**Kick-off: uncrewed rescue aircraft, demonstrator**

Our rescue partners want medical supplies brought to casualties where no vehicle can go. Before anyone pays for a full-size carrier, they want to see a smaller one fly. We'll build an uncrewed rescue drone that takes off vertically on eight rotors in protective ducts. Volume is one aircraft a year.

**Job**
- Carry 2.5 kg of supplies in the partners' first-aid box, 240 × 350 × 170 mm.
- Hover for 0.14 hours (a little over 8 minutes) with the box aboard.
- Hold position and heading in a steady 8 m/s wind, and fly in drizzle.
- Land on rough grass with 150 mm free under the body. A touchdown at 1.0 m/s, with the rotors still carrying the weight, must leave nothing bent.

**Limits**
- 2.7 × 2.7 m on the ground and 1.1 m high, for the trailer.
- 70 kg ready to fly with its load, so that four people can lift it.
- Our chargers serve 44.4 V lithium packs.

**Field use**
- Supplies and batteries are changed by hand, without tools.
- A failed motor is changed on the aircraft.
- A person beside it and the safety pilot must each be able to cut lift power.
- No single battery or supply fault may leave the autopilot without power.

**Making and money**
We are a sheet-metal and machine shop. We can't lay up carbon or glass laminates, and one aircraft won't pay for press dies or metal moulds. Materials, bought parts and outside work should stay under $20,000.

## Design

## What it has to lift

I first budgeted 54.4 kg without supplies. My tally of pieces, bought parts and leads runs nearer 64 kg, because metal replaces laminate and the hover then takes larger packs. So I size lift and structure for 67 kg loaded: 657 N, or 164 N a duct in hover. Full thrust is planned at 275 N a duct, 1,100 N in all, which is 1.7 times that weight.

## Where eight rotors go

| Question | Options | Choice and reason |
|---|---|---|
| Rotor layout | Eight ducts in a ring; four ducts with two rotors each | Four. A ring filling 2.7 m leaves a circle of at most 1.5 m inside. Ducts would stand over both ends of a long cabin, and ducts and arms double in number. |
| Yaw | Upright ducts, by motor torque; canted ducts | Canted 9°, neighbours in opposite senses. |
| Supply | One pack; two in parallel | Two, each with its own path and supply board. |
| Legs | Struts with dampers; sprung bows | Two bent bows, with no moving parts. |

Ducts also save power. With an exit of 306 mm radius, ideal hover power is 4 × 164^1.5 / √(4 × 1.225 × 0.294) = 7.0 kW. Open 640 mm rotors would need 9.5 kW.

The cant pays for itself. Shifting 10% of thrust between the duct pairs gives 4 × 16.4 × sin 9° × 1.215 m = 12.5 N m of yaw. Shifting 10% of torque between rotors gives about 3.0 N m. The cost is 1.2% of lift.

## Drives

The propellers bolt straight to outrunner motors of 160 rpm/V, which reach 7,100 rpm unloaded on 44.4 V.

- Hover at 54.4 kg takes 11 kW at 4,250 rpm: 1,375 W / 445 rad/s = 3.1 N m a motor at most.
- At 67 kg that is 15.1 kW at 4,720 rpm, and 3.8 N m, against 4 rated.
- At full thrust it is 6.4 N m, against 6.5 peak, so there is almost no reserve; a thrust stand must confirm it.

Each shaft runs in a 6001 and a 6901 bearing. The upper propeller is 640 mm across and the lower 610 mm, so that the lower one passes the 612 mm exit. Tip gaps are about 7.5 and 10 mm.

Three pairs of clamp halves stay on the arm. The motor plate and controller unscrew from the open side, so a motor is changed in place.

## Ducts that stay round

In hover each duct moves 7.7 kg/s of air. Stopping an 8 m/s crosswind in that flow costs 62 N, and drag adds about 7 N. I take 100 N as the case; it should cost about 1.1 mm of tip gap, an estimate still to be tested.

The shell is 0.8 mm aluminium with a rolled lip and an exit turned in by 7 mm, which keeps it round. All four are alike, so one spinning chuck makes them. The cost aim decides this: a shape that isn't round can't be spun, and pressing it would take dies.

An outer collar is bolted through the arm, with the duct centred on a gauge. The inner collar is slit and clamped, because the leads run inside the arm there.

## Arms and hub

Each arm is a 45 × 2 mm tube. At full thrust, the edge of the outer root clamp sees 275 N × 870 mm / 2,781 mm³ = 86 MPa, against about 240 at yield. The 25 mm lead holes lie at the neutral axis, where they cost little bending strength. A dowel at the root sets the cant.

Four box spars, 60 × 40 × 2 mm, are riveted between two 2.5 mm plates and screwed to the cabin's top rails. The arms therefore lie just above the deck cover, 717 mm up, which keeps the height down.

## A cabin that loads from both ends

The supply box goes in through the nose door and the packs through the tail door. Straps and cleats hold them. The box sits ahead of the hub and the packs behind it, so 2.5 kg moves the balance by only 2.5 × 235 / 67 = 9 mm.

Torque hinges keep an open door where it is left, and webbing stops it at 100°. Two latches draw each door against a foam strip, which is open below to drain.

The legs are 6 mm bows. A touchdown at 1.0 m/s brings ½ × 67 × 1.0² = 34 J, or 8.4 J a foot. At an estimated 30 N/mm, a foot sees about 710 N: 710 × 151 / 264 = 406 MPa where the bow leaves the belly. That calls for 7075-T6, which yields near 500 MPa; 6061-T6 would stay bent. On rough grass two diagonal feet may land first: 16.8 J and 1,000 N each give 572 MPa, so the bows must be widened.

## Current and control

Each pack holds 30 Ah and weighs about 7.6 kg. With 22 Ah packs the aircraft would weigh 63 kg and hover on 13.7 kW, and 80% of their 1,954 Wh would last only 0.11 h. The larger cells fit a case of 238 × 174 × 116 mm: 1,332 Wh in 4.8 litres is 277 Wh a litre, and bare lithium polymer packs reach about 400.

Peak current is 8 × 110 = 880 A. Each pack has its own 450 A plug, 500 A fuse and 500 A contactor. Each motor has a 125 A fuse and a 150 A controller.

The copper hangs under the spars in a box with its open side down and a clear lid, so that drips miss it. Motor leads run inside the arms to keyed plugs on the deck.

Each pack feeds a supply board ahead of its contactor, and each board feeds one autopilot input. The deck button and the pilot's remote both open the contactors and the precharge switches.

## How one aircraft gets made

| Pieces | Material | Process and what it asks |
|---|---|---|
| Ducts | 5052 | Spun; round, with an open lip |
| Skins, doors, floor, power box | 5052 | Laser-cut and folded or rolled; shapes that unfold |
| Hoops, rails, headers | 6063 box | Bent or sawn, then welded |
| Arms, spars | 6061 tube and box | Sawn, drilled in jigs |
| Root and motor clamps | 6061 | Milled; one profile through the thickness |
| Collars, arm sleeves | 6061 | Turned; collars bored after welding |
| Hub and motor plates, latches | 6061 | Laser-cut |
| Bows | 7075 | Laser-cut, bent at 38 mm radius |
| Deck cover, belly blister | ASA | Thermoformed over a plug; draft |
| Feet, arm grommets | PA12 | Nylon powder printing; no tool |
| Busbars, link bars | Copper | Laser-cut, tinned |
| Seals, pads | Foam | Laser-cut |

Motors, propellers, controllers, packs, switchgear, avionics, hinges and fasteners are bought.

## Building and servicing

1. Weld the frame; fit floor, belly, legs, avionics and skins.
2. Wire the power box on the bench, hang it under the hub, and screw the hub to the cabin.
3. Fit the deck cover.
4. Build each arm with its duct and drives on the bench, lay it on its dowel, cap it and plug it in.
5. Fit propellers, packs, doors and latches.

For service, a pack needs the door's two latches, two straps and its plug undone, all by hand.

## Check against the brief

| Target | Verdict |
|---|---|
| 2.5 kg in the given box | Met: its bay is 242 × 397 mm and over 290 mm high, and planned full thrust is 1.7 times the weight |
| 0.14 h hover, loaded | To be tested: a loaded hover must be timed. 80% of 2,664 Wh at 15.1 kW, the power for 67 kg, gives 0.14 h with nothing over, and the motors hover at 3.8 of their 4 N m. |
| 8 m/s wind, drizzle | To be tested, motor heat included: at 67 kg, a side force of 4 × 69 N raises thrust from 657 N to √(657² + 276²) = 713 N, and torque from 3.8 to as much as 4.1 N m, over the 4 rated. The motors need a higher rating, or less to lift. Heading isn't shown: the wind's turning moment must be worked out against the 12.5 N m of yaw |
| 150 mm clearance | Met standing: 169 mm under the blister, less about 5.5 mm of sag. Touchdown takes 710 / 30 = 24 mm and leaves 145 mm, or 1,000 / 30 = 33 mm and 136 mm on two feet: the partners must say whether 150 mm has to hold then, which needs taller bows |
| 1.0 m/s touchdown | Missed by estimate on two feet: 572 MPa, over a yield of about 500. Wider bows are needed, then a drop test |
| 2.7 × 2.7 × 1.1 m | Met: about 2.39 × 2.43 × 0.91 m |
| 70 kg loaded | To be weighed; about 67 kg by tally |
| 44.4 V packs | Met |
| Changes by hand; motor changed in place | Met by layout |
| Two ways to cut lift power; no single supply fault | Provided for; to be tested |
| $20,000 | Not costed: the parts list must be priced before release. One duct chuck, flat blanks and bought drives serve it. |

Trade-offs, and what stays open:
- Metal costs mass, and so hover time.
- The duct exits are soft: a 50 N push may move one 3.6 mm, so nobody lifts the aircraft there. The four people lift on the bare arm tubes, between the cabin and the ducts.
- The motors are open to the air that cools them, and so to the rain. This isn't settled: motors and phase plugs need a rain rating, or covers.
- The door seals shed drizzle but aren't watertight; a spray test must show that the packs' plugs stay dry.

design.py (build123d, millimetres) builds the pieces and their assembly, and ends with product, the parts list, where each made piece names the folder of its shop programs. Its other words: bodies: what moves as one, the first standing still; joins: how the copies of a body hold; joints: a tree, each at 0 in the pose drawn; stops: copies that meet at the end of a range; cables: drawn only; order: each copy with the way it comes from, and how far; show: about six seconds of the product at work; slings: cloth or cord fast to two bodies; yearly: how many are made in a year; spec: the ratings, loads, sizes and flows of such a product; drives: what moves each axis; tools: tool points with their payload; balances: it walks, flies, swims or balances. Part 1 of 4:

FILE: design.py
"""Eight-rotor ducted rescue drone: four canted ducts with coaxial rotors on an X of tube arms, over a pod with two doors."""

from functools import cache
from math import acos, asin, cos, degrees, hypot, pi, radians, sin, tan

from build123d import *


# Layout: the nose points to -x, the soles stand on z = 0
ARM_Z = 717
REACH = 1215  # hub to duct axis
HEADINGS = (45, 135, 225, 315)
CANT = 9  # each duct leans about its arm, neighbours in opposite senses, for yaw
CANTS = (-CANT, CANT, -CANT, CANT)

# Arms and their root clamps
ARM_D, ARM_WALL = 45, 2
ARM_START, ARM_TIP = 110, 385  # inner end from the hub, outer end from the duct axis
ROOT_STATIONS = (150, 335)
SLIP_BORE = 45.3  # sleeves and collars slide over the drawn tube
SLEEVE_D, SLEEVE_FLANGE_D, SLEEVE_FLANGE_L = 50, 60, 12
ROOT_L, ROOT_W, SPLIT = 20, 84, 0.3  # each half of a clamp stops SPLIT short of the middle
SADDLE_H, SADDLE_SCREW_Y, SADDLE_THREAD = 50, 21, 17
CAP_D, CAP_EAR, CAP_FILLET, CAP_SCREW_Y, CAP_THREAD = 60, 8, 4.5, 36, 14
ROOT_DOWEL_D, ROOT_DOWEL_L = 5, 30  # sets the cant
DOWEL_PLAY = 0.03  # for retaining compound
LEAD_HOLE_X, LEAD_HOLE_D, LEAD_BORE = -288, 25, 19  # the leads enter at the arm's neutral axis
GUARD_D, GUARD_T, GUARD_PLAY = 37, 2, 0.4

# Ducts: the origin is where the arm crosses the axis
DUCT_EXIT_R, DUCT_HALF, DUCT_WALL, DUCT_TAPER = 313, 112, 0.8, 4.3
LIP_R, LIP_DEPTH, LIP_DRAFT = 8, 19, 6
DUCT_HOLE = 50
EXIT_RIM, EXIT_BEND = 7, 2  # the exit is turned in, which keeps it round
DUCT_RIVET_Z, DUCT_RIVET_ANGLE = 55, 5.3
DUCT_PLATE_T, DUCT_PLATE_ROLL, DUCT_PLATE_HOLE = 2, 330, 50.4
DUCT_PLATE_TOP, DUCT_PLATE_FOOT = (48, 90), (41, -98)  # half width, height
COLLAR_D, COLLAR_L, COLLAR_X, COLLAR_LEAD_IN = 49.7, 66, 317, 1
COLLAR_BOLT_X, COLLAR_BOLT_HOLE = 358, 5.1  # drilled through collar and arm at once, with the duct centred on a gauge
COLLAR_SLIT, BAND_W, BAND_T, BAND_X = (3, 42), 20, 0.8, 372  # the inner collar is clamped, as the leads run inside it

# Motor mounts
CLAMP_STATIONS = (62, -62, -207)
CLAMP_L, CLAMP_W, CLAMP_H, CLAMP_BOLT_Y = 14, 80, 27, 34
CLAMP_BACK, CLAMP_EAR, CLAMP_FILLET = 49, 10, 4.5
CLAMP_DOWEL_D, CLAMP_DOWEL_L = 4, 8
MOTOR_PLATE_T, MOTOR_PLATE_R, MOTOR_PLATE_W, MOTOR_PLATE_END = 4, 46, 54, 9
PLATE_SCREW_Y, PLATE_THREAD = 20, 9.5  # plate and controller come off from the open side, and the clamps stay on the arm
MOTOR_Z = CLAMP_H + MOTOR_PLATE_T

# Outrunner motor 9520, speed controller and propellers
MOTOR_D, MOTOR_H, MOTOR_BASE_D, MOTOR_BASE_T, MOTOR_PCD, MOTOR_TUBE_D = 106, 45, 90, 7, 50, 34
STATOR_D, STATOR_Z, STATOR_L, COIL_END, SLOTS, POLES = 95, 12, 20, 3, 24, 28
AIR_GAP, BELL_WALL, BELL_HUB_D, BELL_HUB_T, SHAFT_D = 0.4, 2.5, 42, 7.5, 12
REAR_BEARING, FRONT_BEARING = (28, 8, 2), (24, 6, 29)  # 6001 and 6901: outside, width, height above the base
ESC_L, ESC_W, ESC_H, ESC_EAR, ESC_HOLES = 96, 50, 26, 2, (108, 2 * PLATE_SCREW_Y)
ESC_X = CLAMP_STATIONS[-1] + ESC_HOLES[0] / 2
UPPER_PROP, LOWER_PROP = (640, 279), (610, 330)  # diameter and pitch; the tips run 7.5 and 10 from the duct, and the lower passes its rim
PROP_HUB_D, PROP_HUB_T, PROP_PILOT, PROP_PCD, PROP_WASHER_T = 44, 12, 10, 31, 2
PROP_PHASES = (50, 70)
BLADE = ((0.05, 24, 6, 7), (0.13, 33, 17, 7), (0.24, 50, None, 6), (0.4, 58, None, 5.5), (0.6, 51, None, 4.5), (0.8, 39, None, 3.2),
    (0.93, 27, None, 2.2), (1, 12, None, 1.2))  # share of the radius, chord, root angle, thickness

# Hub under the deck cover
SPAR_W, SPAR_H, SPAR_WALL, SPAR_START, SPAR_END = 60, 40, 2, 32, 368
SPAR_TOP = ARM_Z - SADDLE_H
SPAR_Z = SPAR_TOP - SPAR_H
HUB_RIVET_STATIONS, HUB_RIVET_Y, ACCESS_D = (48, 80, 112), 18, 11
HUB_T, HUB_REACH, HUB_ARM_HALF = 2.5, 132, 40
HUB_POSTS = (90, 212)
COAX_HOLE, COAX_BORE = 25, 19
SOCKET_AT, SOCKET_H, SOCKET_FLANGE, SOCKET_SCREWS = (94, 22), 24, (54, 20, 3), 46  # each drive is plugged in on top of the deck
COVER_SPACER = 10

# Deck cover
COVER_T, COVER_DRAFT, COVER_EDGE_R = 2, 5, 9
COVER_TOP, COVER_RIM = SPAR_TOP + HUB_T + COVER_SPACER + COVER_T, SPAR_Z + 0.3
COVER_PLAN = ((385, 295, 25), (215, 295, 120), (70, 200, 200))  # one quarter: x, y, radius
COVER_PLAY, WINDOW_R = 2, 5.5
COLLAR_SEAL_T, COLLAR_SEAL_W, COLLAR_SEAL_GRIP = 4, 7, 0.9  # foam closes the windows round saddles and sockets
DAM_INSET, DAM_W, DAM_H = 3, 6, 8  # a foam strip inside the rim keeps the rain on the roof from its window
BUTTON_AT, LAMP_AT, BUTTON_D, BUTTON_HOLE, BUTTON_TRAVEL = (-305, 115), (-245, 115), 16, 16.2, 4  # stop button and lamp
ANTENNA_TOP, GNSS_X, GNSS_D, GNSS_SCREWS = 910, -270, 60, 40
DIPOLE = (50, 12, 1)  # each receiver has one under the deck cover and one in the belly's blister
DECK_DIPOLES, BELLY_DIPOLES = ((-290, -110, 90), (-200, -60, 0)), ((-40, 0, 0), (40, 0, 90))  # x, y, turn

# Cabin
SKIN, SKIN_BEND = 0.6, 1
CABIN_X, CABIN_Y, CABIN_Z, CABIN_TOP, BILGE_R = 435, 260, 192, 665, 110  # over the frame
HOOP_W, TUBE, TUBE_WALL, TUBE_R = 40, 20, 1.5, 2
HOOP_X = CABIN_X - HOOP_W / 2
RAIL_X = CABIN_X - HOOP_W
RAIL_TOP = SPAR_Z - SKIN
TOP_RAIL_Y, TOP_RAIL_Z = CABIN_Y - TUBE / 2, RAIL_TOP - TUBE / 2
KEEL_Y = 130
BILGE_Y, BILGE_Z = CABIN_Y - BILGE_R, CABIN_Z + BILGE_R
SPAR_SCREW = hypot(TOP_RAIL_Y, TOP_RAIL_Y)
SIDE_WRAP, SKIN_JOINT = 68, 0.3  # degrees of the bilge that the side panel covers, and of the gap to the belly
SIDE_RIVETS_X, SIDE_RIVETS_Z, SIDE_RIVET_ANGLES = (-310, -160, 0, 160, 310), (450,), (25, 61)
BELLY_RIVETS_X, ROOF_RIVETS_X = (-330, -110, 110, 330), (-350, -75, 75, 350)
ROOF_WINDOW, ROOF_UPSTAND = (660, 340, 40), 30  # its ends are turned up and bonded to the headers
BLISTER = ((0, 600, 210, 60), (12, 420, 180, 55), (18, 300, 152, 50), (21, 200, 116, 45))  # depth, length, width, corner
BLISTER_H, BLISTER_T, BLISTER_LAP = BLISTER[-1][0], 1.4, 14
BELLY_WAY, BELLY_WAY_D, BELLY_WAY_BORE, DRAIN_X, DRAIN_D = (-100, -20), 10, 6, 345, 6

FOOT_Y, FOOT_D, FOOT_H, FOOT_WALL = 230, 100, 46, 3
BOW_T, BOW_R, BOW_W, BOW_TIP_W = 6, 38, 44, 30
BOW_SHOULDER, BOW_KNEE, BOW_END, BOW_SCREW_Y = 105, 182, 248, 55
BOW_PAD_T = 5  # bridges the hoop, so that the bolt clamps through its two side walls

# Doors: u runs outward from the door's back
DOOR_GAP, DOOR_TOP, BOND, LAP = 2.8, 664, 0.05, 15
DOOR_X = CABIN_X + DOOR_GAP
NOSE_TAPER, NOSE_CHINE, NOSE_KEEL = 7, 268, (150, 176)  # keel: half width, height
NOSE_KNEE, NOSE_TIP = (275, 478), (547, 70, 205)  # u, z; u, half width, z
TAIL_CHINE, TAIL_KEEL, TAIL_KNEE, TAIL_TIP = 250, (222, 182), (135, 220), (437, 412)
DOOR_FRAME_T, DOOR_FRAME_BAND, DOOR_FRAME_CHEEK, DOOR_WINDOW_TOP = 1.5, 28, 48, 629
SEAM_Z, SEAM_L = 380, 140  # straps behind the two open seams of the nose
KNEE_RELIEF = 4  # filled with epoxy when the seams are bonded
SEAL_T, SEAL_W, SEAL_EDGE = 4.5, 15, (255, 657)  # soft, squeezed 25 to 38%; it sheds drizzle and stops rattle, and is open below to drain
ENDS = {"Nose": -1, "Tail": 1}
TAPERS = {"Nose": NOSE_TAPER, "Tail": 0}
FITTING_Z = {"Nose": (318, 594), "Tail": (318, 565)}
FITTING_W = 26
PIN_X, PIN_H = CABIN_X + DOOR_GAP / 2, 5.5
HINGE_Z, HINGE_W, HINGE_LEAF, HINGE_T, HINGE_HOLES, DOOR_SWING = (330, 565), 40, 20, 5, 25, 100  # torque hinges on the far side
STAY_Y, STAY_W, STAY_SLOT_Z = -184, 15, 639  # the webbing that stops each door
LOOP_W, LOOP_T, LOOP_H, LOOP_RIVETS = 10, 1.5, 4.5, 34
LATCH_X, LATCH_REACH, LATCH_END, LATCH_T, LATCH_SWING = 412, 52, 68, 3, 60
LATCH_LIFT, LATCH_SPRING, BUSH_D, BUSH_FLANGE = 1.6, 0.55, 8, (15, 1.5)
LATCH_POCKET, LATCH_DRAW = 0.7, 1.5  # the keeper sinks behind a hump in the notch, and the mouth draws the door shut
KEEPER_D, KEEPER_L, LATCH_STOP, STOP_D, STOP_L = 10, 10, 16, 8, 5

# Floor and load
TRAY_T = 1.5
FLOOR_Z = CABIN_Z + TUBE
FLOOR_X, FLOOR_Y, FLOOR_RIM = 390, 200, 24
FLOOR_WINDOWS = ((-300, 90), (-175, 90))  # x, length
PACK_X, PACK_Y, PACK, MAT_T = 43, 89, (238, 174, 116), 3
BOX_X, BOX = -235, (240, 2 * PACK_Y + 174, 170)
CLEAT_L, CLEAT_W, CLEAT_H, CLEAT_PLAY = 300, 34, 20, 1  # three cleats stop the box and the packs fore and aft
CLEATS_X = [end + way * (CLEAT_W / 2 + CLEAT_PLAY)
    for end, way in ((BOX_X - BOX[0] / 2, -1), *((PACK_X + way * (PACK[0] / 2 + MAT_T), way) for way in (-1, 1)))]
PAD_H = 16  # foam keeps the packs off their cleats
FLOOR_RIVETS_X = (*CLEATS_X, 375)
STRAP_W, STRAP_T, STRAP_SLOT_Z = 25, 1, 13
PACK_STRAPS_X = (PACK_X - 65, PACK_X + 65)
LIDAR_AT, LIDAR_SCREWS = (-365, 70), 36
FLOOR_WAY_Y, FLOOR_WAY_D, FLOOR_WAY_BORE, CLEAT_HOLE, CLIP_H = 20, 14, 10, 20, 4

# Power box: it hangs under the spars with its open side down, so that nothing drips or drops on the copper
CASE_ENDS, CASE_W, CASE_H, CASE_BRIM = (-175, 245), 270, 68, 16
HANGER_AT, HANGER_D, HANGER_L = 122, 10, 45
CASE_TOP = SPAR_Z - SKIN - HANGER_L
LID_T, LID_SCREWS_X = 1.5, (-150, 100, 220)
INSULATOR_D, INSULATOR_H, INSULATOR_THREAD = 16, 25, 10
BAR_T, BAR_W = 3, 20
PLUS_Y, MINUS_Y, BUS_Y = 64, 30, 10  # each pack has its own side: plus runs outboard, and minus returns close beside it
INLET_X, FUSE_PITCH, LINK_PITCH, CONTACTOR_PITCH = 222, 51, 24, 84
FUSED_X = INLET_X - FUSE_PITCH
SWITCHED_X = FUSED_X - LINK_PITCH - CONTACTOR_PITCH
CONTACTOR_X, CONTACTOR_D, CONTACTOR_H, CONTACTOR_SCREWS = SWITCHED_X + CONTACTOR_PITCH / 2, 58, 62, 40
BRANCHES_X, BRANCH_PITCH, FUSE_TAB = (38, 14, -10, -34), 30, 1.5
BRIDGE_X, BRIDGE_LUG_Y, GROUND_X = -64, 44, 90
CASE_WAY_D, CASE_WAY_BORE, CASE_WAY_Z = 18, 14, 35
RESISTOR_AT, HOLDER_AT, EAR_SCREWS, EAR_T = (-62, 104), (200, 105), 38, 2
TAP_LUG, BRANCH_LUG = (1.6, 4.2, 18, 2.6), (BAR_T, 8, 25, 4.6)  # palm, barrel, reach, bore
PACK_VOLTS = 44.4
BOARD_AT, BOARD, BOARD_R, BOARD_T, BOARD_HOLES, BOARD_LIFT = (-118, 62), (84, 100), 3, 1.6, (76, 92), 8
BOARD_PLUGS = {"pack": (24, 40), "coil": (34, 14), "stop": (34, -1), "kill": (-35, 26), "sense": (-35, 8), "pilot": (-35, -12),
    "computer": (-4, 13)}

# Plugs: each is keyed, shrouded and latched on two sides
ARM_PLUG, PACK_PLUG, PHASE_PLUG = (36, 16, 22, 15), (30, 66, 40, 25), (14, 26, 16, 11)  # two sides, height of the grip, depth of the tongue
SHROUD, PLUG_PLAY, CATCH_W, CATCH_T, CATCH_Z, CATCH_BARB = 2, 0.1, 9, 1.5, 4, 0.6
INLET_L, INLET_FLANGE, INLET_SCREWS, INLET_BOSS = 34, (34, 85, 4), 76, (20, 58)
PHASE_SOCKET = (ESC_L / 2 + 9, 8)  # on the controller: its mouth and its height
PACK_LEAD_BEND = 55  # two bends leave a pack's leads the slack to draw its plug

# Avionics tray at the nose end
TRAY_X, TRAY_L, TRAY_Z, TRAY_RIVETS_X = -315, 130, 520, (-44, 44)
SHELF_T, TRAY_RIM = 2, 30  # it bends at 180 Hz and sways at 50, either side of the rotors' 79 in hover and 102 at most
DAMPER, DAMPER_GRID, PILOT_EAR = 15, (104, 62), 2
COMPUTER_Y, COMPUTER_HOLES = 130, (58, 49)
RADIO_AT, RECEIVERS_AT, CONVERTER_AT = (0, -105), ((-35, -185), (35, -185)), (0, 195)

# Fasteners
CLEAR = {2.5: 2.9, 3: 3.4, 4: 4.5, 5: 5.5, 6: 6.6, 8: 9}
PITCH = {2.5: 0.45, 3: 0.5, 4: 0.7, 5: 0.8, 6: 1, 8: 1.25}
RIVET_HOLE, HUB_RIVET_HOLE = 4.1, 6.5
RIVET_NUT_HOLE, RIVET_NUT_ROOM = {5: 7, 6: 9}, {5: 8.6, 6: 11}  # in the tube, and round the head in the skin
CLINCH_HOLE = {4: 5.4, 6: 8.7}

UP, DOWN = (Align.CENTER, Align.CENTER, Align.MIN), (Align.CENTER, Align.CENTER, Align.MAX)
SIDES = (-1, 1)
OVER = Rot(180, 0, 0)


def facing(point, normal, along=None):
    """A place whose z is the given normal."""
    return Plane(point, x_dir=along, z_dir=normal).location


def grid(length, width):
    return [(a * length / 2, b * width / 2) for a in SIDES for b in SIDES]


def mirrored(points):
    return [(x, side * y) for side in SIDES for x, y in points]


def circle_of(diameter, count=4, start=45):
    return [(diameter / 2 * cos(radians(start + 360 / count * k)), diameter / 2 * sin(radians(start + 360 / count * k)))
        for k in range(count)]


def tapped(size, depth):
    """The room of a blind tapped hole, from z = 0 down: the thread, and three pitches of core hole."""
    core, floor = (size - PITCH[size]) / 2, depth + 3 * PITCH[size]
    with BuildPart() as room:
        with BuildSketch(Plane.XZ):
            Polygon((0, 0), (0, -floor - core * tan(radians(31))), (core, -floor), (core, -depth), (size / 2, -depth), (size / 2, 0),
                align=None)
        revolve(axis=Axis.Z)
    return room.part


def tube_section(width, height, wall, radius=TUBE_R):
    with BuildSketch() as section:
        RectangleRounded(width, height, radius)
        RectangleRounded(width - 2 * wall, height - 2 * wall, radius - wall, mode=Mode.SUBTRACT)
    return section.sketch


# ---------------------------------------------------------------- folded sheet


def channel(width, height, thickness, radius, brim=0):
    """A folded section, open upward, with the middle of its underside at the origin; brim: its edges are turned outward."""
    outer, inner, under = width / 2, width / 2 - thickness, height - thickness
    edge = [(outer, under), (outer + brim, under), (outer + brim, height)] if brim else [(outer, height)]
    bends = [((outer, 0), (inner, thickness)), ((inner, height), (outer, under))][:2 if brim else 1]
    with BuildSketch() as section:
        Polygon((0, 0), (outer, 0), *edge, (inner, height), (inner, thickness), (0, thickness), align=None)
        for back, throat in bends:
            fillet(section.vertices().sort_by_distance((*back, 0))[0], radius + thickness)
            fillet(section.vertices().sort_by_distance((*throat, 0))[0], radius)
        mirror(about=Plane.YZ)
    return section.sketch


def clipped(outline, point, normal):
    """What lies of a convex outline behind a plane."""
    kept = []
    for a, b in zip(outline, outline[1:] + outline[:1]):
        ha, hb = (a - point).dot(normal), (b - point).dot(normal)
        if ha <= 0:
            kept.append(a)
        if ha * hb < 0:
            kept.append(a + (b - a) * (ha / (ha - hb)))
    return [p for p, q in zip(kept, kept[1:] + kept[:1]) if (p - q).length > 1e-4]


def facet(planes, name):
    """One face of the body that the planes enclose."""
    outline = [planes[name].from_local_coords((2000 * a, 2000 * b)) for a, b in ((-1, -1), (1, -1), (1, 1), (-1, 1))]
    for other, plane in planes.items():
        if other != name:
            outline = clipped(outline, plane.origin, plane.z_dir)
    return outline


def inset(planes, depth, *names):
    return {name: plane.offset(-depth) if not names or name.split()[0] in names else plane for name, plane in planes.items()}


def relieved(outline, point):
    """An outline with its corner at that point cut off, where several bends run together."""
    corners = zip(outline[-1:] + outline[:-1], outline, outline[1:] + outline[:1])
    return [q for a, p, b in corners
        for q in ([p + (end - p).normalized() * KNEE_RELIEF for end in (a, b)] if (p - point).length < 0.01 else [p])]


def folded(planes, base, flanges, thickness, radius, seams=()):
    """Sheet that lines the named faces of a body: the base, and flanges (face, the face it is bent from[, its length, the relief at its ends])."""

    def corner(one, other):
        m, n = planes[one].z_dir, planes[other].z_dir
        edge = m.cross(n).normalized()
        point = min(facet(planes, other), key=lambda p: abs((p - planes[one].origin).dot(m)))
        return point, edge, edge.cross(m), n.cross(edge), m.get_angle(n)  # both ways point out of their face, at the corner

    def span(outline, point, way, edge):
        ends = [(p - point).dot(edge) for p in outline if abs((p - point).dot(way)) < 1e-3]
        return min(ends), max(ends)

    outlines = {name: facet(planes, name) for name in (base, *(flange[0] for flange in flanges))}
    for one, other in seams:
        knee = min(outlines[one], key=lambda p: min((p - q).length for q in outlines[base]) + min((p - q).length for q in outlines[other]))
        outlines = {name: relieved(outline, knee) for name, outline in outlines.items()}
        point, _, out_one, out_other, angle = corner(one, other)
        for name, way in ((one, out_one), (other, out_other)):
            outlines[name] = clipped(outlines[name], point - way * (thickness * tan(radians(angle / 2)) + 0.2), way)
    folds = []
    for name, parent, *lap in flanges:
        point, edge, out_parent, out_flange, angle = corner(parent, name)
        setback = (radius + thickness) * tan(radians(angle / 2))
        if lap:
            strip = clipped(outlines[name], point - out_flange * lap[0], -out_flange)
            lows, highs = zip(span(strip, point, out_flange, edge), span(strip, point - out_flange * lap[0], out_flange, edge))
            outlines[name] = clipped(clipped(strip, point + edge * (max(lows) + lap[1]), -edge), point + edge * (min(highs) - lap[1]), edge)
        outlines[parent] = clipped(outlines[parent], point - out_parent * setback, out_parent)
        outlines[name] = clipped(outlines[name], point - out_flange * setback, out_flange)
        folds.append((name, parent, point - out_parent * setback, point - out_flange * setback, edge, out_parent, out_flange, angle))
    with BuildPart() as sheet:
        for name, outline in outlines.items():
            extrude(Face(Wire.make_polygon(outline)), thickness, dir=-planes[name].z_dir)
        for name, parent, start, end, edge, out_parent, out_flange, angle in folds:
            lows, highs = zip(span(outlines[parent], start, out_parent, edge), span(outlines[name], end, out_flange, edge))
            a, b, inward = start + edge * max(lows), start + edge * min(highs), -planes[parent].z_dir
            revolve(Face(Wire.make_polygon([a, b, b + inward * thickness, a + inward * thickness])),
                Axis(a + inward * (radius + thickness), edge), angle)
    return sheet.part


# ---------------------------------------------------------------- arms, ducts and motor mounts


def duct_radius(z):
    return DUCT_EXIT_R + (z + DUCT_HALF) * tan(radians(DUCT_TAPER))


def duct_wall(z, angle):
    """A place on the duct's bore, facing the axis."""
    return Rot(0, 0, angle) * Pos(duct_radius(z), 0, z) * Rot(0, DUCT_TAPER - 90, 0)


def duct_line(inward):
    """Exit, start, crown and end of the rolled lip, and its edge, so far under the face that the air wets."""
    taper, draft, r = radians(DUCT_TAPER), radians(LIP_DRAFT), LIP_R - inward
    z, bottom, skirt = DUCT_HALF - LIP_R, DUCT_WALL - inward - DUCT_HALF, LIP_DEPTH - LIP_R
    x = duct_radius(z) + LIP_R / cos(taper)
    return [(duct_radius(bottom) + inward / cos(taper), bottom), (x - r * cos(taper), z + r * sin(taper)), (x, z + r),
            (x + r * cos(draft), z + r * sin(draft)), (x + r * cos(draft) + skirt * sin(draft), z + r * sin(draft) - skirt * cos(draft))]


DUCT_RIVETS = [duct_wall(z * DUCT_RIVET_Z, a * DUCT_RIVET_ANGLE) for z in SIDES for a in SIDES]
DUCT_PLATE_PLACE = facing((duct_radius(0) + DUCT_WALL / cos(radians(DUCT_TAPER)), 0, 0),
    (cos(radians(DUCT_TAPER)), 0, -sin(radians(DUCT_TAPER))), (0, 1, 0))
DUCT_WALLS = (Location(), Rot(0, 0, 180))  # outer, inner


@cache
def make_duct():
    bore, back = duct_line(0), duct_line(DUCT_WALL)
    rim = DUCT_EXIT_R - EXIT_RIM
    with BuildPart() as duct:
        with BuildSketch(Plane.XZ) as section:
            with BuildLine():
                Polyline(back[1], back[0], (rim, back[0][1]), (rim, bore[0][1]), bore[0], bore[1])
                ThreePointArc(*bore[1:4])
                Polyline(bore[3], bore[4], back[4], back[3])
                ThreePointArc(*back[1:4])
            make_face()
            for corner, radius in ((bore[0], EXIT_BEND), (back[0], EXIT_BEND + DUCT_WALL)):
                fillet(section.vertices().sort_by_distance((*corner, 0))[0], radius)
        revolve(axis=Axis.Z)
        with Locations(Rot(0, 90, 0)):
            Hole(DUCT_HOLE / 2)
        with Locations(*[wall * rivet for wall in DUCT_WALLS for rivet in DUCT_RIVETS]):
            Hole(RIVET_HOLE / 2, 2 * DUCT_WALL)
    return duct.part


@cache
def make_duct_plate():
    (top_x, top_y), (foot_x, foot_y) = DUCT_PLATE_TOP, DUCT_PLATE_FOOT
    with BuildPart() as plate:
        with BuildSketch(Plane.XZ):
            with Locations((0, -DUCT_PLATE_ROLL)):
                Circle(DUCT_PLATE_ROLL + DUCT_PLATE_T)
                Circle(DUCT_PLATE_ROLL, mode=Mode.SUBTRACT)
        extrude(amount=DUCT_HALF, both=True)
        for z in (-10, 10):  # the edges point at the centre of the roll
            spread = 1 + z / DUCT_PLATE_ROLL
            with BuildSketch(Plane.XY.offset(z)):
                Polygon((foot_x * spread, foot_y), (top_x * spread, top_y), (-top_x * spread, top_y), (-foot_x * spread, foot_y),
                    align=None)
        loft(ruled=True, mode=Mode.INTERSECT)
        Hole(DUCT_PLATE_HOLE / 2, 10)
        with Locations(*[DUCT_PLATE_PLACE.inverse() * rivet for rivet in DUCT_RIVETS]):
            Hole(RIVET_HOLE / 2, 10)
    return plate.part


def collar():
    with BuildPart() as sleeve:
        Cylinder(COLLAR_D / 2, COLLAR_L, align=UP)
        chamfer(sleeve.edges().filter_by(GeomType.CIRCLE), 0.4)
        Hole(SLIP_BORE / 2)
        chamfer(sleeve.edges().filter_by(GeomType.CIRCLE).group_by(SortBy.RADIUS)[0], COLLAR_LEAD_IN)
    return sleeve.part


@cache
def make_outer_collar():
    with BuildPart() as sleeve:
        add(collar())
        with Locations(Location((0, 0, COLLAR_BOLT_X - COLLAR_X), (0, 90, 0))):
            Hole(COLLAR_BOLT_HOLE / 2)
    return sleeve.part


@cache
def make_inner_collar():
    width, length = COLLAR_SLIT
    with BuildPart() as sleeve:
        add(collar())
        with BuildSketch(Plane.YZ):
            with Locations((0, COLLAR_L)):
                SlotOverall(2 * length, width, rotation=90)
        extrude(amount=COLLAR_D, mode=Mode.SUBTRACT)
    return sleeve.part


def arm_holes(cant):
    """Place and size of each hole through one wall of an arm, whose origin is on the duct's axis."""
    around = lambda x, angle: Pos(x, 0, 0) * Rot(angle, 0, 0) * Pos(0, 0, ARM_D / 2)
    return [(around(ROOT_STATIONS[0] - REACH, 180 - cant), ROOT_DOWEL_D + 0.2),
            *((around(x, 0), CLAMP_DOWEL_D + 0.2) for x in CLAMP_STATIONS),
            *((around(LEAD_HOLE_X, angle), LEAD_HOLE_D) for angle in (90, -90)),
            *((around(COLLAR_BOLT_X, angle), COLLAR_BOLT_HOLE) for angle in (0, 180))]


def arm(cant):
    with BuildPart() as tube:
        with BuildSketch(Plane.YZ.offset(ARM_START - REACH)):
            Circle(ARM_D / 2)
            Circle(ARM_D / 2 - ARM_WALL, mode=Mode.SUBTRACT)
        extrude(amount=REACH - ARM_START + ARM_TIP)
        for place, size in arm_holes(cant):
            with Locations(place):
                Hole(size / 2, ARM_D / 4)
    return tube.part


@cache
def make_left_hand_arm():
    return arm(-CANT)


@cache
def make_right_hand_arm():
    return arm(CANT)


@cache
def make_arm_sleeve():
    with BuildPart() as sleeve:
        with Locations((0, 0, -ROOT_L / 2)):
            Cylinder(SLEEVE_D / 2, ROOT_L, align=UP)
        with Locations((0, 0, ROOT_L / 2)):
            Cylinder(SLEEVE_FLANGE_D / 2, SLEEVE_FLANGE_L, align=UP)
        Hole(SLIP_BORE / 2)
        ends = sleeve.edges().filter_by(GeomType.CIRCLE).group_by(Axis.Z)
        chamfer(ends[0] + ends[-1], 0.4)
        with Locations(Location((SLEEVE_D / 2, 0, 0), (0, 90, 0))):
            Hole((ROOT_DOWEL_D + 0.2) / 2, 5)
    return sleeve.part


@cache
def make_arm_grommet():
    """A saddle that lies on the arm, whose axis is x, and lines the hole that the leads pass."""
    r = ARM_D / 2
    with BuildPart() as guard:
        with BuildSketch(Plane.YZ):
            Circle(r + GUARD_T)
            Circle(r - ARM_WALL - GUARD_T, mode=Mode.SUBTRACT)
        extrude(amount=GUARD_D, both=True)
        Cylinder(GUARD_D / 2, ARM_D, align=UP, mode=Mode.INTERSECT)
        with BuildPart(mode=Mode.SUBTRACT):
            Cylinder(r + BOND, 2 * GUARD_D, rotation=(0, 90, 0))
            Hole((LEAD_HOLE_D - GUARD_PLAY) / 2)
        Hole(LEAD_BORE / 2)
        fillet(guard.edges().filter_by(lambda edge: all(hypot((edge @ at).X, (edge @ at).Y) < LEAD_BORE / 2 + 0.1 for at in (0, 0.5)))
            .filter_by(GeomType.LINE, reverse=True), GUARD_T / 2)
    return guard.part


@cache
def make_root_saddle():
    half, foot = ROOT_W / 2, SPAR_W / 2
    with BuildPart() as saddle:
        with BuildSketch(Plane.YZ):
            Polygon((half, -SPLIT), (-half, -SPLIT), (-half, half - foot - SADDLE_H), (-foot, -SADDLE_H), (foot, -SADDLE_H),
                (half, half - foot - SADDLE_H), align=None)
            Circle(SLEEVE_D / 2, mode=Mode.SUBTRACT)
        extrude(amount=ROOT_L / 2, both=True)
        with Locations(*[(0, side * CAP_SCREW_Y, -SPLIT) for side in SIDES]):
            add(tapped(5, CAP_THREAD), mode=Mode.SUBTRACT)
        with Locations(*[Pos(0, side * SADDLE_SCREW_Y, -SADDLE_H) * OVER for side in SIDES]):
            add(tapped(6, SADDLE_THREAD), mode=Mode.SUBTRACT)
        Hole((ROOT_DOWEL_D + DOWEL_PLAY) / 2)
    return saddle.part


@cache
def make_root_cap():
    with BuildPart() as cap:
        with BuildSketch(Plane.YZ) as outline:
            Circle(CAP_D / 2)
            Rectangle(ROOT_W, 2 * (CAP_EAR + SPLIT))
            fillet(outline.vertices().filter_by(lambda v: abs(abs(v.Y) - CAP_EAR - SPLIT) < 0.01 and abs(v.X) < CAP_D / 2), CAP_FILLET)
            Circle(SLEEVE_D / 2, mode=Mode.SUBTRACT)
            with Locations((0, SPLIT)):
                Rectangle(2 * ROOT_W, CAP_D, align=(Align.CENTER, Align.MAX), mode=Mode.SUBTRACT)
        extrude(amount=ROOT_L / 2, both=True)
        with Locations(*[(0, side * CAP_SCREW_Y) for side in SIDES]):
            Hole(CLEAR[5] / 2)
    return cap.part


@cache
def make_motor_clamp():
    """One ear is tapped, so that two halves are drawn together by a screw from each side."""
    with BuildPart() as clamp:
        with BuildSketch(Plane.YZ) as outline:
            with Locations((0, SPLIT)):
                Rectangle(CLAMP_W, CLAMP_EAR - SPLIT, align=UP[1:])
                Rectangle(CLAMP_BACK, CLAMP_H - SPLIT, align=UP[1:])
            fillet(outline.vertices().filter_by(lambda v: abs(v.Y - CLAMP_EAR) < 0.01 and abs(v.X) < CLAMP_BOLT_Y), CLAMP_FILLET)
            Circle(ARM_D / 2, mode=Mode.SUBTRACT)
        extrude(amount=CLAMP_L / 2, both=True)
        for side, size in zip(SIDES, (5, CLEAR[5])):
            with Locations((0, side * CLAMP_BOLT_Y)):
                Hole(size / 2)
        with Locations(*[(0, side * PLATE_SCREW_Y, CLAMP_H) for side in SIDES]):
            add(tapped(4, PLATE_THREAD), mode=Mode.SUBTRACT)
        Hole((CLAMP_DOWEL_D + DOWEL_PLAY) / 2)
    return clamp.part


PLATE_SCREWS = mirrored([(x, PLATE_SCREW_Y) for x in CLAMP_STATIONS[:2]])
MOTOR_SCREWS = circle_of(MOTOR_PCD)
ESC_SCREWS = [(ESC_X + x, y) for x, y in grid(*ESC_HOLES)]  # two go into the last clamp, and two into the plate
PROP_SCREWS = circle_of(PROP_PCD)


@cache
def make_motor_plate():
    outer, inner = CLAMP_STATIONS[0], CLAMP_STATIONS[-1]
    with BuildPart() as plate:
        with BuildSketch():
            with Locations(((outer + inner) / 2, 0)):
                RectangleRounded(outer - inner + 2 * MOTOR_PLATE_END, MOTOR_PLATE_W, 6)
            Circle(MOTOR_PLATE_R)
            Circle(11, mode=Mode.SUBTRACT)  # clears the shaft's end
            with PolarLocations(31, 4):
                Circle(8.5, mode=Mode.SUBTRACT)  # air through the windings
            with Locations((ESC_X, 0)):
                RectangleRounded(80, 30, 8, mode=Mode.SUBTRACT)
            with Locations(*MOTOR_SCREWS, *PLATE_SCREWS, *ESC_SCREWS[:2]):
                Circle(CLEAR[4] / 2, mode=Mode.SUBTRACT)
            with Locations(*ESC_SCREWS[2:]):
                Circle(2, mode=Mode.SUBTRACT)  # M4
        extrude(amount=MOTOR_PLATE_T)
    return plate.part


@cache
def make_propeller_washer():
    with BuildPart() as washer:
        Cylinder(PROP_HUB_D / 2, PROP_WASHER_T, align=UP)
        Hole(PROP_PILOT / 2 + 0.25)
        with Locations(*PROP_SCREWS):
            Hole(CLEAR[4] / 2)
    return washer.part


# ---------------------------------------------------------------- hub and deck

HUB_RIVETS = [(x, side * HUB_RIVET_Y) for x in HUB_RIVET_STATIONS for side in SIDES]
SADDLE_SCREWS = [(x, side * SADDLE_SCREW_Y) for x in ROOT_STATIONS for side in SIDES]
SPAR_TOP_HOLES = [*((at, HUB_RIVET_HOLE) for at in HUB_RIVETS), *((at, CLEAR[6]) for at in SADDLE_SCREWS), ((SPAR_SCREW, 0), ACCESS_D)]
SPAR_BOTTOM_HOLES = [*((at, HUB_RIVET_HOLE) for at in HUB_RIVETS), *((at, ACCESS_D) for at in SADDLE_SCREWS), ((SPAR_SCREW, 0), 7),
    ((hypot(HANGER_AT, HANGER_AT), 0), RIVET_NUT_HOLE[5])]
SPAR_HOLES = [*((Pos(*at, SPAR_H / 2), size) for at, size in SPAR_TOP_HOLES),
    *((Pos(*at, -SPAR_H / 2) * OVER, size) for at, size in SPAR_BOTTOM_HOLES)]
SPAR_R = 3
POSTS = grid(*HUB_POSTS)
ROOTS = [Rot(0, 0, heading) for heading in HEADINGS]
SOCKETS = [root * Rot(0, 0, 45 * side) * Pos(SOCKET_AT[0], -side * SOCKET_AT[1]) for root in ROOTS for side in (1, -1)]  # upper, lower drive
SOCKET_FIXINGS = [(side * SOCKET_SCREWS / 2, 0) for side in SIDES]


def drilled_tube(section, plane, length, holes):
    """A length of box section with holes (place, size) through one wall."""
    with BuildPart() as tube:
        with BuildSketch(plane):
            add(section)
        extrude(amount=length)
        for place, size in holes:
            with Locations(place):
                Hole(size / 2, 4)
    return tube.part


@cache
def make_spar():
    return drilled_tube(tube_section(SPAR_W, SPAR_H, SPAR_WALL, SPAR_R), Plane.YZ.offset(SPAR_START), SPAR_END - SPAR_START, SPAR_HOLES)


@cache
def make_hub_plate():
    with BuildPart() as plate:
        with BuildSketch() as outline:
            Polygon(*[(root * Pos(HUB_REACH, side * HUB_ARM_HALF)).position for root in ROOTS for side in SIDES], align=None)
            fillet(outline.vertices(), 10)
            Circle(COAX_HOLE / 2, mode=Mode.SUBTRACT)
            with Locations(*SOCKETS):
                RectangleRounded(ARM_PLUG[0] + 1, ARM_PLUG[1] + 1, 2.5, mode=Mode.SUBTRACT)
                with Locations(*SOCKET_FIXINGS):
                    Circle(CLEAR[3] / 2, mode=Mode.SUBTRACT)
            with Locations(*POSTS):
                Circle(CLEAR[5] / 2, mode=Mode.SUBTRACT)
            with Locations(*[root * Pos(*at) for root in ROOTS for at in HUB_RIVETS]):
                Circle(HUB_RIVET_HOLE / 2, mode=Mode.SUBTRACT)
        extrude(amount=HUB_T)
    return plate.part


def deck_plan():
    """The waisted outline of the deck."""
    corners = [(a * x, b * y, r) for a, b in ((1, 1), (-1, 1), (-1, -1), (1, -1)) for x, y, r in COVER_PLAN[::a * b]]
    with BuildSketch() as plan:
        Polygon(*[corner[:2] for corner in corners], align=None)
        for x, y, radius in corners:
            fillet(plan.vertices().sort_by_distance((x, y, 0))[0], radius)
    return plan.sketch


def deck_body(inward, below=0):
    """The deck as a solid, so far under its outer face, and reaching so far below its rim."""
    draft = radians(COVER_DRAFT)
    with BuildPart() as body:
        with BuildSketch(Plane.XY.offset(-below)):
            add(deck_plan())
            offset(amount=below * tan(draft) - inward / cos(draft))
        extrude(amount=COVER_TOP - COVER_RIM - inward + below, taper=COVER_DRAFT)
        fillet(body.faces().sort_by(Axis.Z)[-1].edges(), COVER_EDGE_R - inward)
    return body.part


COVER_WINDOWS = (([root * Pos(x, 0) for root in ROOTS for x in ROOT_STATIONS], (ROOT_L, ROOT_W)), (SOCKETS, ARM_PLUG[:2]))
GNSS_FIXINGS = mirrored([(GNSS_X, GNSS_SCREWS / 2)])
COVER_HOLES = [(BUTTON_AT, BUTTON_HOLE), (LAMP_AT, BUTTON_HOLE), *((at, CLEAR[5]) for at in POSTS), ((0, 0), CLEAR[6]), ((GNSS_X, 0), 12),
    *((at, CLEAR[3]) for at in GNSS_FIXINGS)]


@cache
def make_deck_cover():
    with BuildPart() as cover:
        add(deck_body(0))
        add(deck_body(COVER_T, 1), mode=Mode.SUBTRACT)
        with BuildSketch(Plane.XY.offset(COVER_TOP - COVER_RIM)):
            for places, (length, width) in COVER_WINDOWS:
                with Locations(*places):
                    RectangleRounded(length + 2 * COVER_PLAY, width + 2 * COVER_PLAY, WINDOW_R)
            for at, size in COVER_HOLES:
                with Locations(at):
                    Circle(size / 2)
        extrude(amount=-COVER_T, mode=Mode.SUBTRACT)
    return cover.part


def collar_seal(length, width):
    with BuildPart() as seal:
        with BuildSketch():
            RectangleRounded(length + 2 * COLLAR_SEAL_W, width + 2 * COLLAR_SEAL_W, WINDOW_R)
            RectangleRounded(length - 2 * COLLAR_SEAL_GRIP, width - 2 * COLLAR_SEAL_GRIP, 1, mode=Mode.SUBTRACT)
        extrude(amount=COLLAR_SEAL_T)
    return seal.part


@cache
def make_saddle_seal():
    return collar_seal(ROOT_L, ROOT_W)


@cache
def make_socket_seal():
    return collar_seal(*ARM_PLUG[:2])


@cache
def make_deck_seal():
    with BuildPart() as seal:
        for inward, mode in ((DAM_INSET, Mode.ADD), (DAM_INSET + DAM_W, Mode.SUBTRACT)):
            with BuildSketch():
                add(deck_plan())
                offset(amount=-inward)
            extrude(amount=DAM_H, mode=mode)
    return seal.part


# ---------------------------------------------------------------- cabin: its side and belly panels have their origin on the floor, amidships


def on_side(x, side, z, depth=0):
    """A place on the side panel, facing out; depth: under its face."""
    return facing((x, side * (CABIN_Y + SKIN - depth), z), (0, side, 0), (1 if x > 0 else -1, 0, 0))


def on_bilge(x, side, angle):
    normal = Vector(0, side * cos(radians(angle)), -sin(radians(angle)))
    return facing(Vector(x, side * BILGE_Y, BILGE_Z) + normal * (BILGE_R + SKIN), normal)


def on_belly(x, y):
    return Pos(x, y, CABIN_Z - SKIN) * OVER


def hoop_rivets(end, side):
    x = ENDS[end] * HOOP_X
    return [*(on_side(x, side, z) for z in SIDE_RIVETS_Z), *(on_bilge(x, side, angle) for angle in SIDE_RIVET_ANGLES)]


def rail_rivets(side):
    return [on_side(x, side, TOP_RAIL_Z) for x in SIDE_RIVETS_X]


def latch_pivots(end):
    return [on_side(ENDS[end] * LATCH_X, -1, z) for z in FITTING_Z[end]]


def latch_stops(end):
    """The posts that the latches' backs meet."""
    swing, back = radians(LATCH_SWING), (FITTING_W + STOP_D) / 2
    return [on_side(ENDS[end] * (LATCH_X + LATCH_STOP * cos(swing) - back * sin(swing)), -1,
        z + LATCH_STOP * sin(swing) + back * cos(swing)) for z in FITTING_Z[end]]


def hinge_rivets(end):
    return [on_side(ENDS[end] * (PIN_X - HINGE_HOLES / 2), 1, z + side * HINGE_HOLES / 2) for z in HINGE_Z for side in SIDES]


def bow_screws(end):
    return [on_belly(ENDS[end] * HOOP_X, side * BOW_SCREW_Y) for side in SIDES]


def sized(places, size):
    return [(place, size) for place in places]


def hoop_holes(end):
    """Places on the skin over a hoop, and the sizes of the holes in it."""
    rivets = hoop_rivets(end, -1) + hoop_rivets(end, 1) + hinge_rivets(end) + latch_stops(end)
    holes = sized(rivets, RIVET_HOLE) + sized(latch_pivots(end), RIVET_NUT_HOLE[5])
    return [(Pos(-ENDS[end] * HOOP_X, 0, 0) * place * Pos(0, 0, -SKIN), size) for place, size in holes]


HOOP_BOLTS = [Pos(0, side * BOW_SCREW_Y, CABIN_Z) * OVER for side in SIDES]
HOOP_PATH = [(0, y, z) for y, z in ((-TOP_RAIL_Y, CABIN_TOP - TUBE), (-TOP_RAIL_Y, CABIN_Z + TUBE / 2), (TOP_RAIL_Y, CABIN_Z + TUBE / 2),
    (TOP_RAIL_Y, CABIN_TOP - TUBE))]


def hoop(end):
    with BuildPart() as tube:
        with BuildLine():
            FilletPolyline(*HOOP_PATH, radius=BILGE_R - TUBE / 2)
        with BuildSketch(Plane(HOOP_PATH[0])):
            add(tube_section(HOOP_W, TUBE, TUBE_WALL))
        sweep()
        for place, size in hoop_holes(end):
            with Locations(place):
                Hole(size / 2, 4)
        with Locations(*HOOP_BOLTS):
            Hole(CLEAR[6] / 2, TUBE)
    return tube.part


@cache
def make_nose_hoop():
    return hoop("Nose")


@cache
def make_tail_hoop():
    return hoop("Tail")


# A rail's origin is its middle. The two top rails are alike end for end, so both ends are drilled for the tray.
TRAY_RIVETS = [TRAY_X + x for x in TRAY_RIVETS_X]
TOP_RAIL_HOLES = [*((facing((x, TUBE / 2, 0), (0, 1, 0)), RIVET_HOLE) for x in SIDE_RIVETS_X),
    *((facing((end * x, -TUBE / 2, 0), (0, -1, 0)), RIVET_HOLE) for x in TRAY_RIVETS for end in SIDES),
                  *((Pos(x, 0, TUBE / 2), RIVET_HOLE) for x in ROOF_RIVETS_X),
                  *((Pos(end * TOP_RAIL_Y, 0, TUBE / 2), RIVET_NUT_HOLE[6]) for end in SIDES)]
KEEL_RAIL_HOLES = [*((Pos(x, 0, TUBE / 2), RIVET_HOLE) for x in FLOOR_RIVETS_X),
    *((Pos(x, 0, -TUBE / 2) * OVER, RIVET_HOLE) for x in BELLY_RIVETS_X)]
HEADER_HOLES = [(Pos(0, y, -TUBE / 2) * OVER, RIVET_HOLE) for side in SIDES
    for y in (STAY_Y + side * LOOP_RIVETS / 2, side * TOP_RAIL_Y)]  # the outer two vent the hoop for welding


@cache
def make_top_rail():
    return drilled_tube(tube_section(TUBE, TUBE, TUBE_WALL), Plane.YZ.offset(-RAIL_X), 2 * RAIL_X, TOP_RAIL_HOLES)


@cache
def make_keel_rail():
    return drilled_tube(tube_section(TUBE, TUBE, TUBE_WALL), Plane.YZ.offset(-RAIL_X), 2 * RAIL_X, KEEL_RAIL_HOLES)


@cache
def make_header():
    return drilled_tube(tube_section(HOOP_W, TUBE, TUBE_WALL), Plane.XZ.offset(-CABIN_Y), 2 * CABIN_Y, HEADER_HOLES)


def bilge_point(side, angle, lift):
    return (side * (BILGE_Y + (BILGE_R + lift) * cos(radians(angle))), BILGE_Z - (BILGE_R + lift) * sin(radians(angle)))


def side_panel(side, holes):
    with BuildPart() as panel:
        with BuildSketch(Plane.YZ):
            with BuildLine():
                Polyline(bilge_point(side, 0, 0), (side * CABIN_Y, RAIL_TOP), (side * (CABIN_Y + SKIN), RAIL_TOP),
                    bilge_point(side, 0, SKIN))
                for lift in (0, SKIN):
                    ThreePointArc(*[bilge_point(side, angle, lift) for angle in (0, SIDE_WRAP / 2, SIDE_WRAP)])
                Line(bilge_point(side, SIDE_WRAP, 0), bilge_point(side, SIDE_WRAP, SKIN))
            make_face()
        extrude(amount=CABIN_X, both=True)
        for place, size in holes + sized(rail_rivets(side) + hoop_rivets("Nose", side) + hoop_rivets("Tail", side), RIVET_HOLE + 0.1):
            with Locations(place):
                Hole(size / 2, 2)
    return panel.part


@cache
def make_latch_side_panel():
    return side_panel(-1, [hole for end in ENDS
        for hole in sized(latch_pivots(end), RIVET_NUT_ROOM[5]) + sized(latch_stops(end), RIVET_HOLE + 0.1)])


@cache
def make_hinge_side_panel():
    return side_panel(1, [hole for end in ENDS for hole in sized(hinge_rivets(end), RIVET_HOLE + 0.1)])


BELLY_RIVETS = [on_belly(x, side * KEEL_Y) for x in BELLY_RIVETS_X for side in SIDES]
LIDAR_FIXINGS = [on_belly(LIDAR_AT[0], LIDAR_AT[1] + side * LIDAR_SCREWS / 2) for side in SIDES]


@cache
def make_belly_panel():
    edge = SIDE_WRAP + SKIN_JOINT
    with BuildPart() as panel:
        with BuildSketch(Plane.YZ):
            with BuildLine():
                for lift in (0, SKIN):
                    Line(bilge_point(-1, 90, lift), bilge_point(1, 90, lift))
                    for side in SIDES:
                        ThreePointArc(*[bilge_point(side, angle, lift) for angle in (90, (90 + edge) / 2, edge)])
                for side in SIDES:
                    Line(bilge_point(side, edge, 0), bilge_point(side, edge, SKIN))
            make_face()
        extrude(amount=CABIN_X, both=True)
        drains = [on_belly(end * DRAIN_X, 0) for end in SIDES]
        for places, size in ((BELLY_RIVETS, RIVET_HOLE + 0.1), (bow_screws("Nose") + bow_screws("Tail"), 7.5), (LIDAR_FIXINGS, CLEAR[3]),
            ([on_belly(*LIDAR_AT)], 22), ([on_belly(*BELLY_WAY)], BELLY_WAY_D), (drains, DRAIN_D)):
            with Locations(*places):
                Hole(size / 2, 2)
    return panel.part


def blister_body(lift, margin):
    """The blister's shape on a plate that reaches so far round it; z points down from the belly."""
    with BuildPart() as body:
        for depth, *outline in BLISTER:
            with BuildSketch(Plane.XY.offset(lift + depth)):
                RectangleRounded(*outline)
        loft()
        with BuildSketch(Plane.XY.offset(lift)):
            RectangleRounded(*BLISTER[0][1:])
            offset(amount=margin)
        extrude(amount=-BLISTER_H)
    return body.part


@cache
def make_belly_blister():
    with BuildPart() as blister:
        add(blister_body(BLISTER_T, BLISTER_LAP))
        add(blister_body(0, 2 * BLISTER_LAP), mode=Mode.SUBTRACT)
        Hole(DRAIN_D / 2)
    return blister.part


ROOF_RIVETS = [(x, side * TOP_RAIL_Y) for x in ROOF_RIVETS_X for side in SIDES]
SPAR_SCREWS = grid(2 * TOP_RAIL_Y, 2 * TOP_RAIL_Y)


@cache
def make_roof_panel():
    with BuildPart() as panel:
        with BuildSketch(Plane.XZ):
            add(channel(2 * (RAIL_X - BOND), ROOF_UPSTAND, SKIN, SKIN_BEND))
        extrude(amount=CABIN_Y + SKIN, both=True)
        extrude(deck_plan(), SKIN)
        with BuildSketch():
            RectangleRounded(*ROOF_WINDOW)
            with Locations(*ROOF_RIVETS):
                Circle(RIVET_HOLE / 2 + 0.05)
            with Locations(*SPAR_SCREWS):
                Circle(RIVET_NUT_ROOM[6] / 2)
        extrude(amount=SKIN, mode=Mode.SUBTRACT)
    return panel.part


FLOOR_RIVETS = [(x, side * KEEL_Y) for x in FLOOR_RIVETS_X for side in SIDES]
FLOOR_WAYS = mirrored([(CLEATS_X[0], FLOOR_WAY_Y)])  # for the belly's antennas and for the rangefinder


@cache
def make_floor():
    with BuildPart() as floor:
        with BuildSketch(Plane.YZ):
            add(channel(2 * FLOOR_Y, FLOOR_RIM, TRAY_T, TRAY_T))
        extrude(amount=FLOOR_X, both=True)
        with BuildSketch():
            for x, length in FLOOR_WINDOWS:
                with Locations((x, 0)):
                    RectangleRounded(length, 2 * KEEL_Y - 50, 20)
            with Locations(*FLOOR_RIVETS):
                Circle(RIVET_HOLE / 2 + 0.05)
            with Locations(*FLOOR_WAYS):
                Circle(FLOOR_WAY_D / 2)
        extrude(amount=TRAY_T, mode=Mode.SUBTRACT)
        with BuildSketch(Plane.XZ):
            with Locations(*[(x, STRAP_SLOT_Z) for x in (*PACK_STRAPS_X, BOX_X)]):
                SlotOverall(STRAP_W + 6, 4)
        extrude(amount=FLOOR_Y, both=True, mode=Mode.SUBTRACT)
    return floor.part


@cache
def make_floor_cleat():
    with BuildPart() as cleat:
        with BuildSketch(Plane.XZ):
            add(channel(CLEAT_W, CLEAT_H, TRAY_T, TRAY_T))
        extrude(amount=CLEAT_L / 2, both=True)
        for y, size in ((KEEL_Y, RIVET_HOLE + 0.1), (FLOOR_WAY_Y, CLEAT_HOLE)):
            with Locations(*mirrored([(0, y)])):
                Hole(size / 2)
    return cleat.part


@cache
def make_cleat_pad():
    with BuildPart() as pad:
        with BuildSketch():
            RectangleRounded(PAD_H, CLEAT_L, 3)
        extrude(amount=MAT_T)
    return pad.part

@cache
def make_battery_mat():
    with BuildPart() as mat:
        with BuildSketch():
            RectangleRounded(PACK[0], 2 * PACK_Y + PACK[1], 10)
        extrude(amount=MAT_T)
    return mat.part


@cache
def make_landing_bow():
    top = CABIN_Z - SKIN
    line = [(0, top), (BOW_SHOULDER, top), (BOW_KNEE, FOOT_H + BOW_T), (BOW_END, FOOT_H + BOW_T)]
    slope = Vector(0, BOW_KNEE - BOW_SHOULDER, FOOT_H + BOW_T - top)
    half_bend = tan(radians(slope.get_angle(Vector(0, 1, 0)) / 2))
    under = [(y - BOW_T * half_bend * (0 < k < 3), z - BOW_T) for k, (y, z) in enumerate(line)]
    with BuildPart() as bow:
        with BuildSketch(Plane.YZ) as section:
            Polygon(*under, *line[::-1], align=None)
            for point, radius in ((line[1], BOW_R + BOW_T), (under[1], BOW_R), (line[2], BOW_R), (under[2], BOW_R + BOW_T)):
                fillet(section.vertices().sort_by_distance((*point, 0))[0], radius)
        extrude(amount=BOW_W / 2, both=True)
        with BuildSketch(Plane((0, *line[1]), x_dir=slope, z_dir=slope.cross(Vector(1, 0, 0)))):  # the leg tapers between its bends
            start, end = (BOW_R + BOW_T) * half_bend, slope.length - BOW_R * half_bend
            Polygon((start, BOW_W / 2), (end, BOW_TIP_W / 2), (2 * end, BOW_TIP_W / 2), (2 * end, BOW_W), (start, BOW_W), align=None)
            mirror(about=Plane.XZ)
        extrude(amount=BOW_END, both=True, mode=Mode.SUBTRACT)
        fillet(bow.edges().filter_by(Axis.Z).group_by(Axis.Y)[-1], 10)
        for y, size in ((BOW_SCREW_Y, CLEAR[6]), (FOOT_Y, CLEAR[8])):
            with Locations((0, y)):
                Hole(size / 2, CABIN_Z)
        mirror(about=Plane.XZ)
    return bow.part


@cache
def make_bow_pad():
    with BuildPart() as pad:
        with BuildSketch():
            RectangleRounded(HOOP_W, HOOP_W, 4)
            Circle(CLEAR[6] / 2, mode=Mode.SUBTRACT)
        extrude(amount=BOW_PAD_T)
    return pad.part


@cache
def make_foot():
    r, hub, flank = FOOT_D / 2, 12, (FOOT_D / 2 - 9, 22)
    with BuildPart() as foot:
        with BuildSketch(Plane.XZ):
            with BuildLine():
                lining = (flank[0] - FOOT_WALL, flank[1] + 1)
                TangentArc((hub, 0), flank, tangent=(1, 0))
                Polyline(flank, (r, FOOT_H - 4), (r, FOOT_H), (r - FOOT_WALL, FOOT_H), lining)
                TangentArc((hub, FOOT_WALL + 2), lining, tangent=(1, 0))
                Polyline((hub, FOOT_WALL + 2), (hub, FOOT_H), (0, FOOT_H), (0, 0), (hub, 0))
            make_face()
        revolve(axis=Axis.Z)
        with BuildSketch(Plane.XY.offset(FOOT_H)):  # the lid, with four holes that let the powder out
            Circle(r - 1)
            with PolarLocations(30, 4, 45):
                Circle(5, mode=Mode.SUBTRACT)
        extrude(amount=-FOOT_WALL)
        with Locations((0, 0, FOOT_H)):
            Hole(4.5, 14)  # INSERT M8
        with PolarLocations(18, 2):
            Hole(2, 12)  # drains
    return foot.part


# ---------------------------------------------------------------- doors: x is u, y and z as in the cabin, but y is reversed for the nose


def through(inside, *points):
    """The plane through three points, facing away from a fourth."""
    a, b, c = map(Vector, points)
    normal = (b - a).cross(c - a)
    return Plane(a, z_dir=-normal if normal.dot(Vector(inside) - a) > 0 else normal)


def on_door(end, side, z):
    """The foot of the hinge pin on a door's side; x runs along that side."""
    taper = radians(TAPERS[end])
    normal = Vector(sin(taper), side * cos(taper), 0)
    return facing(Vector(PIN_X - DOOR_X, side * (CABIN_Y + SKIN + PIN_H), z) - normal * PIN_H, normal, (cos(taper), -side * sin(taper), 0))


@cache
def door_planes(end):
    inside = (100, 0, 400)
    across = lambda a, b: through(inside, (a[0], 0, a[1]), (b[0], 0, b[1]), (a[0], 1, a[1]))
    planes = {"back": Plane((0, 0, 400), z_dir=(-1, 0, 0))}
    for s, name in zip(SIDES, ("right", "left")):
        planes[f"side {name}"] = wall = Plane(on_door(end, s, 400))
        half = lambda u: abs(wall.origin.Y) - (u - wall.origin.X) * tan(radians(TAPERS[end]))
        if end == "Nose":
            knee, tip = (NOSE_KNEE[0], s * half(NOSE_KNEE[0]), NOSE_KNEE[1]), (NOSE_TIP[0], s * NOSE_TIP[1], NOSE_TIP[2])
            planes[f"side {name} front"] = through(inside, knee, tip, (*knee[:2], 0))
            planes[f"chine {name}"] = through(inside, (0, s * half(0), NOSE_CHINE), (0, s * NOSE_KEEL[0], NOSE_KEEL[1]), tip)
        else:
            planes[f"chine {name}"] = through(inside, (0, s * half(0), TAIL_CHINE), (0, s * TAIL_KEEL[0], TAIL_KEEL[1]),
                (TAIL_KNEE[0], s * half(0), TAIL_KNEE[1]))
    if end == "Nose":
        tip = NOSE_TIP[::2]
        return planes | {"top": across((0, DOOR_TOP), NOSE_KNEE), "top front": across(NOSE_KNEE, tip),
            "bottom": across((0, NOSE_KEEL[1]), tip)}
    return planes | {"top": across((0, DOOR_TOP), TAIL_TIP), "bottom": across((0, TAIL_KEEL[1]), TAIL_KNEE),
        "bottom ramp": across(TAIL_KNEE, TAIL_TIP)}


HANDS = ("right", "left")
DOORS = {end: Rot(0, 0, 90 - 90 * way) * Pos(DOOR_X, 0, 0) for end, way in ENDS.items()}


def door_rivets(end):
    return [on_door(end, ENDS[end], z) * Pos(HINGE_HOLES / 2, side * HINGE_HOLES / 2) for z in HINGE_Z for side in SIDES]


def door_keepers(end):
    """Where the keepers stand, so that they cross the latches' mid plane at the notch."""
    taper = radians(TAPERS[end])
    u = (LATCH_X + LATCH_REACH - PIN_X) * cos(taper) + (PIN_H - LATCH_LIFT - LATCH_T / 2) * sin(taper)
    return [on_door(end, -ENDS[end], z) * Pos(u, 0, 0) for z in FITTING_Z[end]]


def with_fittings(sheet, end):
    with BuildPart() as part:
        add(sheet)
        for places, size in ((door_rivets(end), RIVET_HOLE + 0.1), (door_keepers(end), CLEAR[5])):
            with Locations(*places):
                Hole(size / 2, 4)
    return part.part


@cache
def make_nose_hood():
    flanges = [("top front", "top"), *((f"side {hand}", "top") for hand in HANDS), *((f"side {hand} front", "top front") for hand in HANDS)]
    return with_fittings(folded(door_planes("Nose"), "top", flanges, SKIN, SKIN_BEND,
        [(f"side {hand}", f"side {hand} front") for hand in HANDS]), "Nose")


def seam_place(hand):
    """Inside the nose's knee: z points in, and x runs along the side toward the tip."""
    lining = inset(door_planes("Nose"), SKIN + BOND)
    knee, inward = max(facet(lining, f"side {hand}"), key=lambda p: p.X), -lining[f"side {hand}"].z_dir
    return facing((knee.X, knee.Y, SEAM_Z), inward, (abs(inward.Y), -inward.X * inward.Y / abs(inward.Y), 0))


@cache
def make_seam_strap():
    knee = radians(door_planes("Nose")["side left"].z_dir.get_angle(door_planes("Nose")["side left front"].z_dir))
    planes = {"side": Plane((0, 0, 0), z_dir=(0, 0, -1)), "front": Plane((0, 0, 0), z_dir=(sin(knee), 0, -cos(knee))),
        "back": Plane((-LAP, 0, 0), z_dir=(-1, 0, 0)), "lid": Plane.XY.offset(LAP)}
    planes |= {f"end {side}": Plane((0, side * SEAM_L / 2, 0), z_dir=(0, side, 0)) for side in SIDES}
    return folded(planes, "side", [("front", "side", LAP, 0)], SKIN, SKIN_BEND)


@cache
def make_tail_hood():
    return with_fittings(folded(door_planes("Tail"), "top", [(f"side {hand}", "top") for hand in HANDS], SKIN, SKIN_BEND), "Tail")


@cache
def make_nose_pan():
    flanges = [*((f"chine {hand}", "bottom") for hand in HANDS),
        *((f"side {hand}{part}", f"chine {hand}", LAP, 8) for hand in HANDS for part in ("", " front")), ("top front", "bottom", LAP, 12)]
    return folded(inset(door_planes("Nose"), SKIN + BOND, "side", "top"), "bottom", flanges, SKIN, SKIN_BEND)


@cache
def make_tail_pan():
    flanges = [("bottom", "bottom ramp"), *((f"chine {hand}", "bottom") for hand in HANDS),
        *((f"side {hand}", "bottom ramp", LAP, 12) for hand in HANDS), ("top", "bottom ramp", LAP, 6)]
    return folded(inset(door_planes("Tail"), SKIN + BOND, "side", "top"), "bottom ramp", flanges, SKIN, SKIN_BEND)
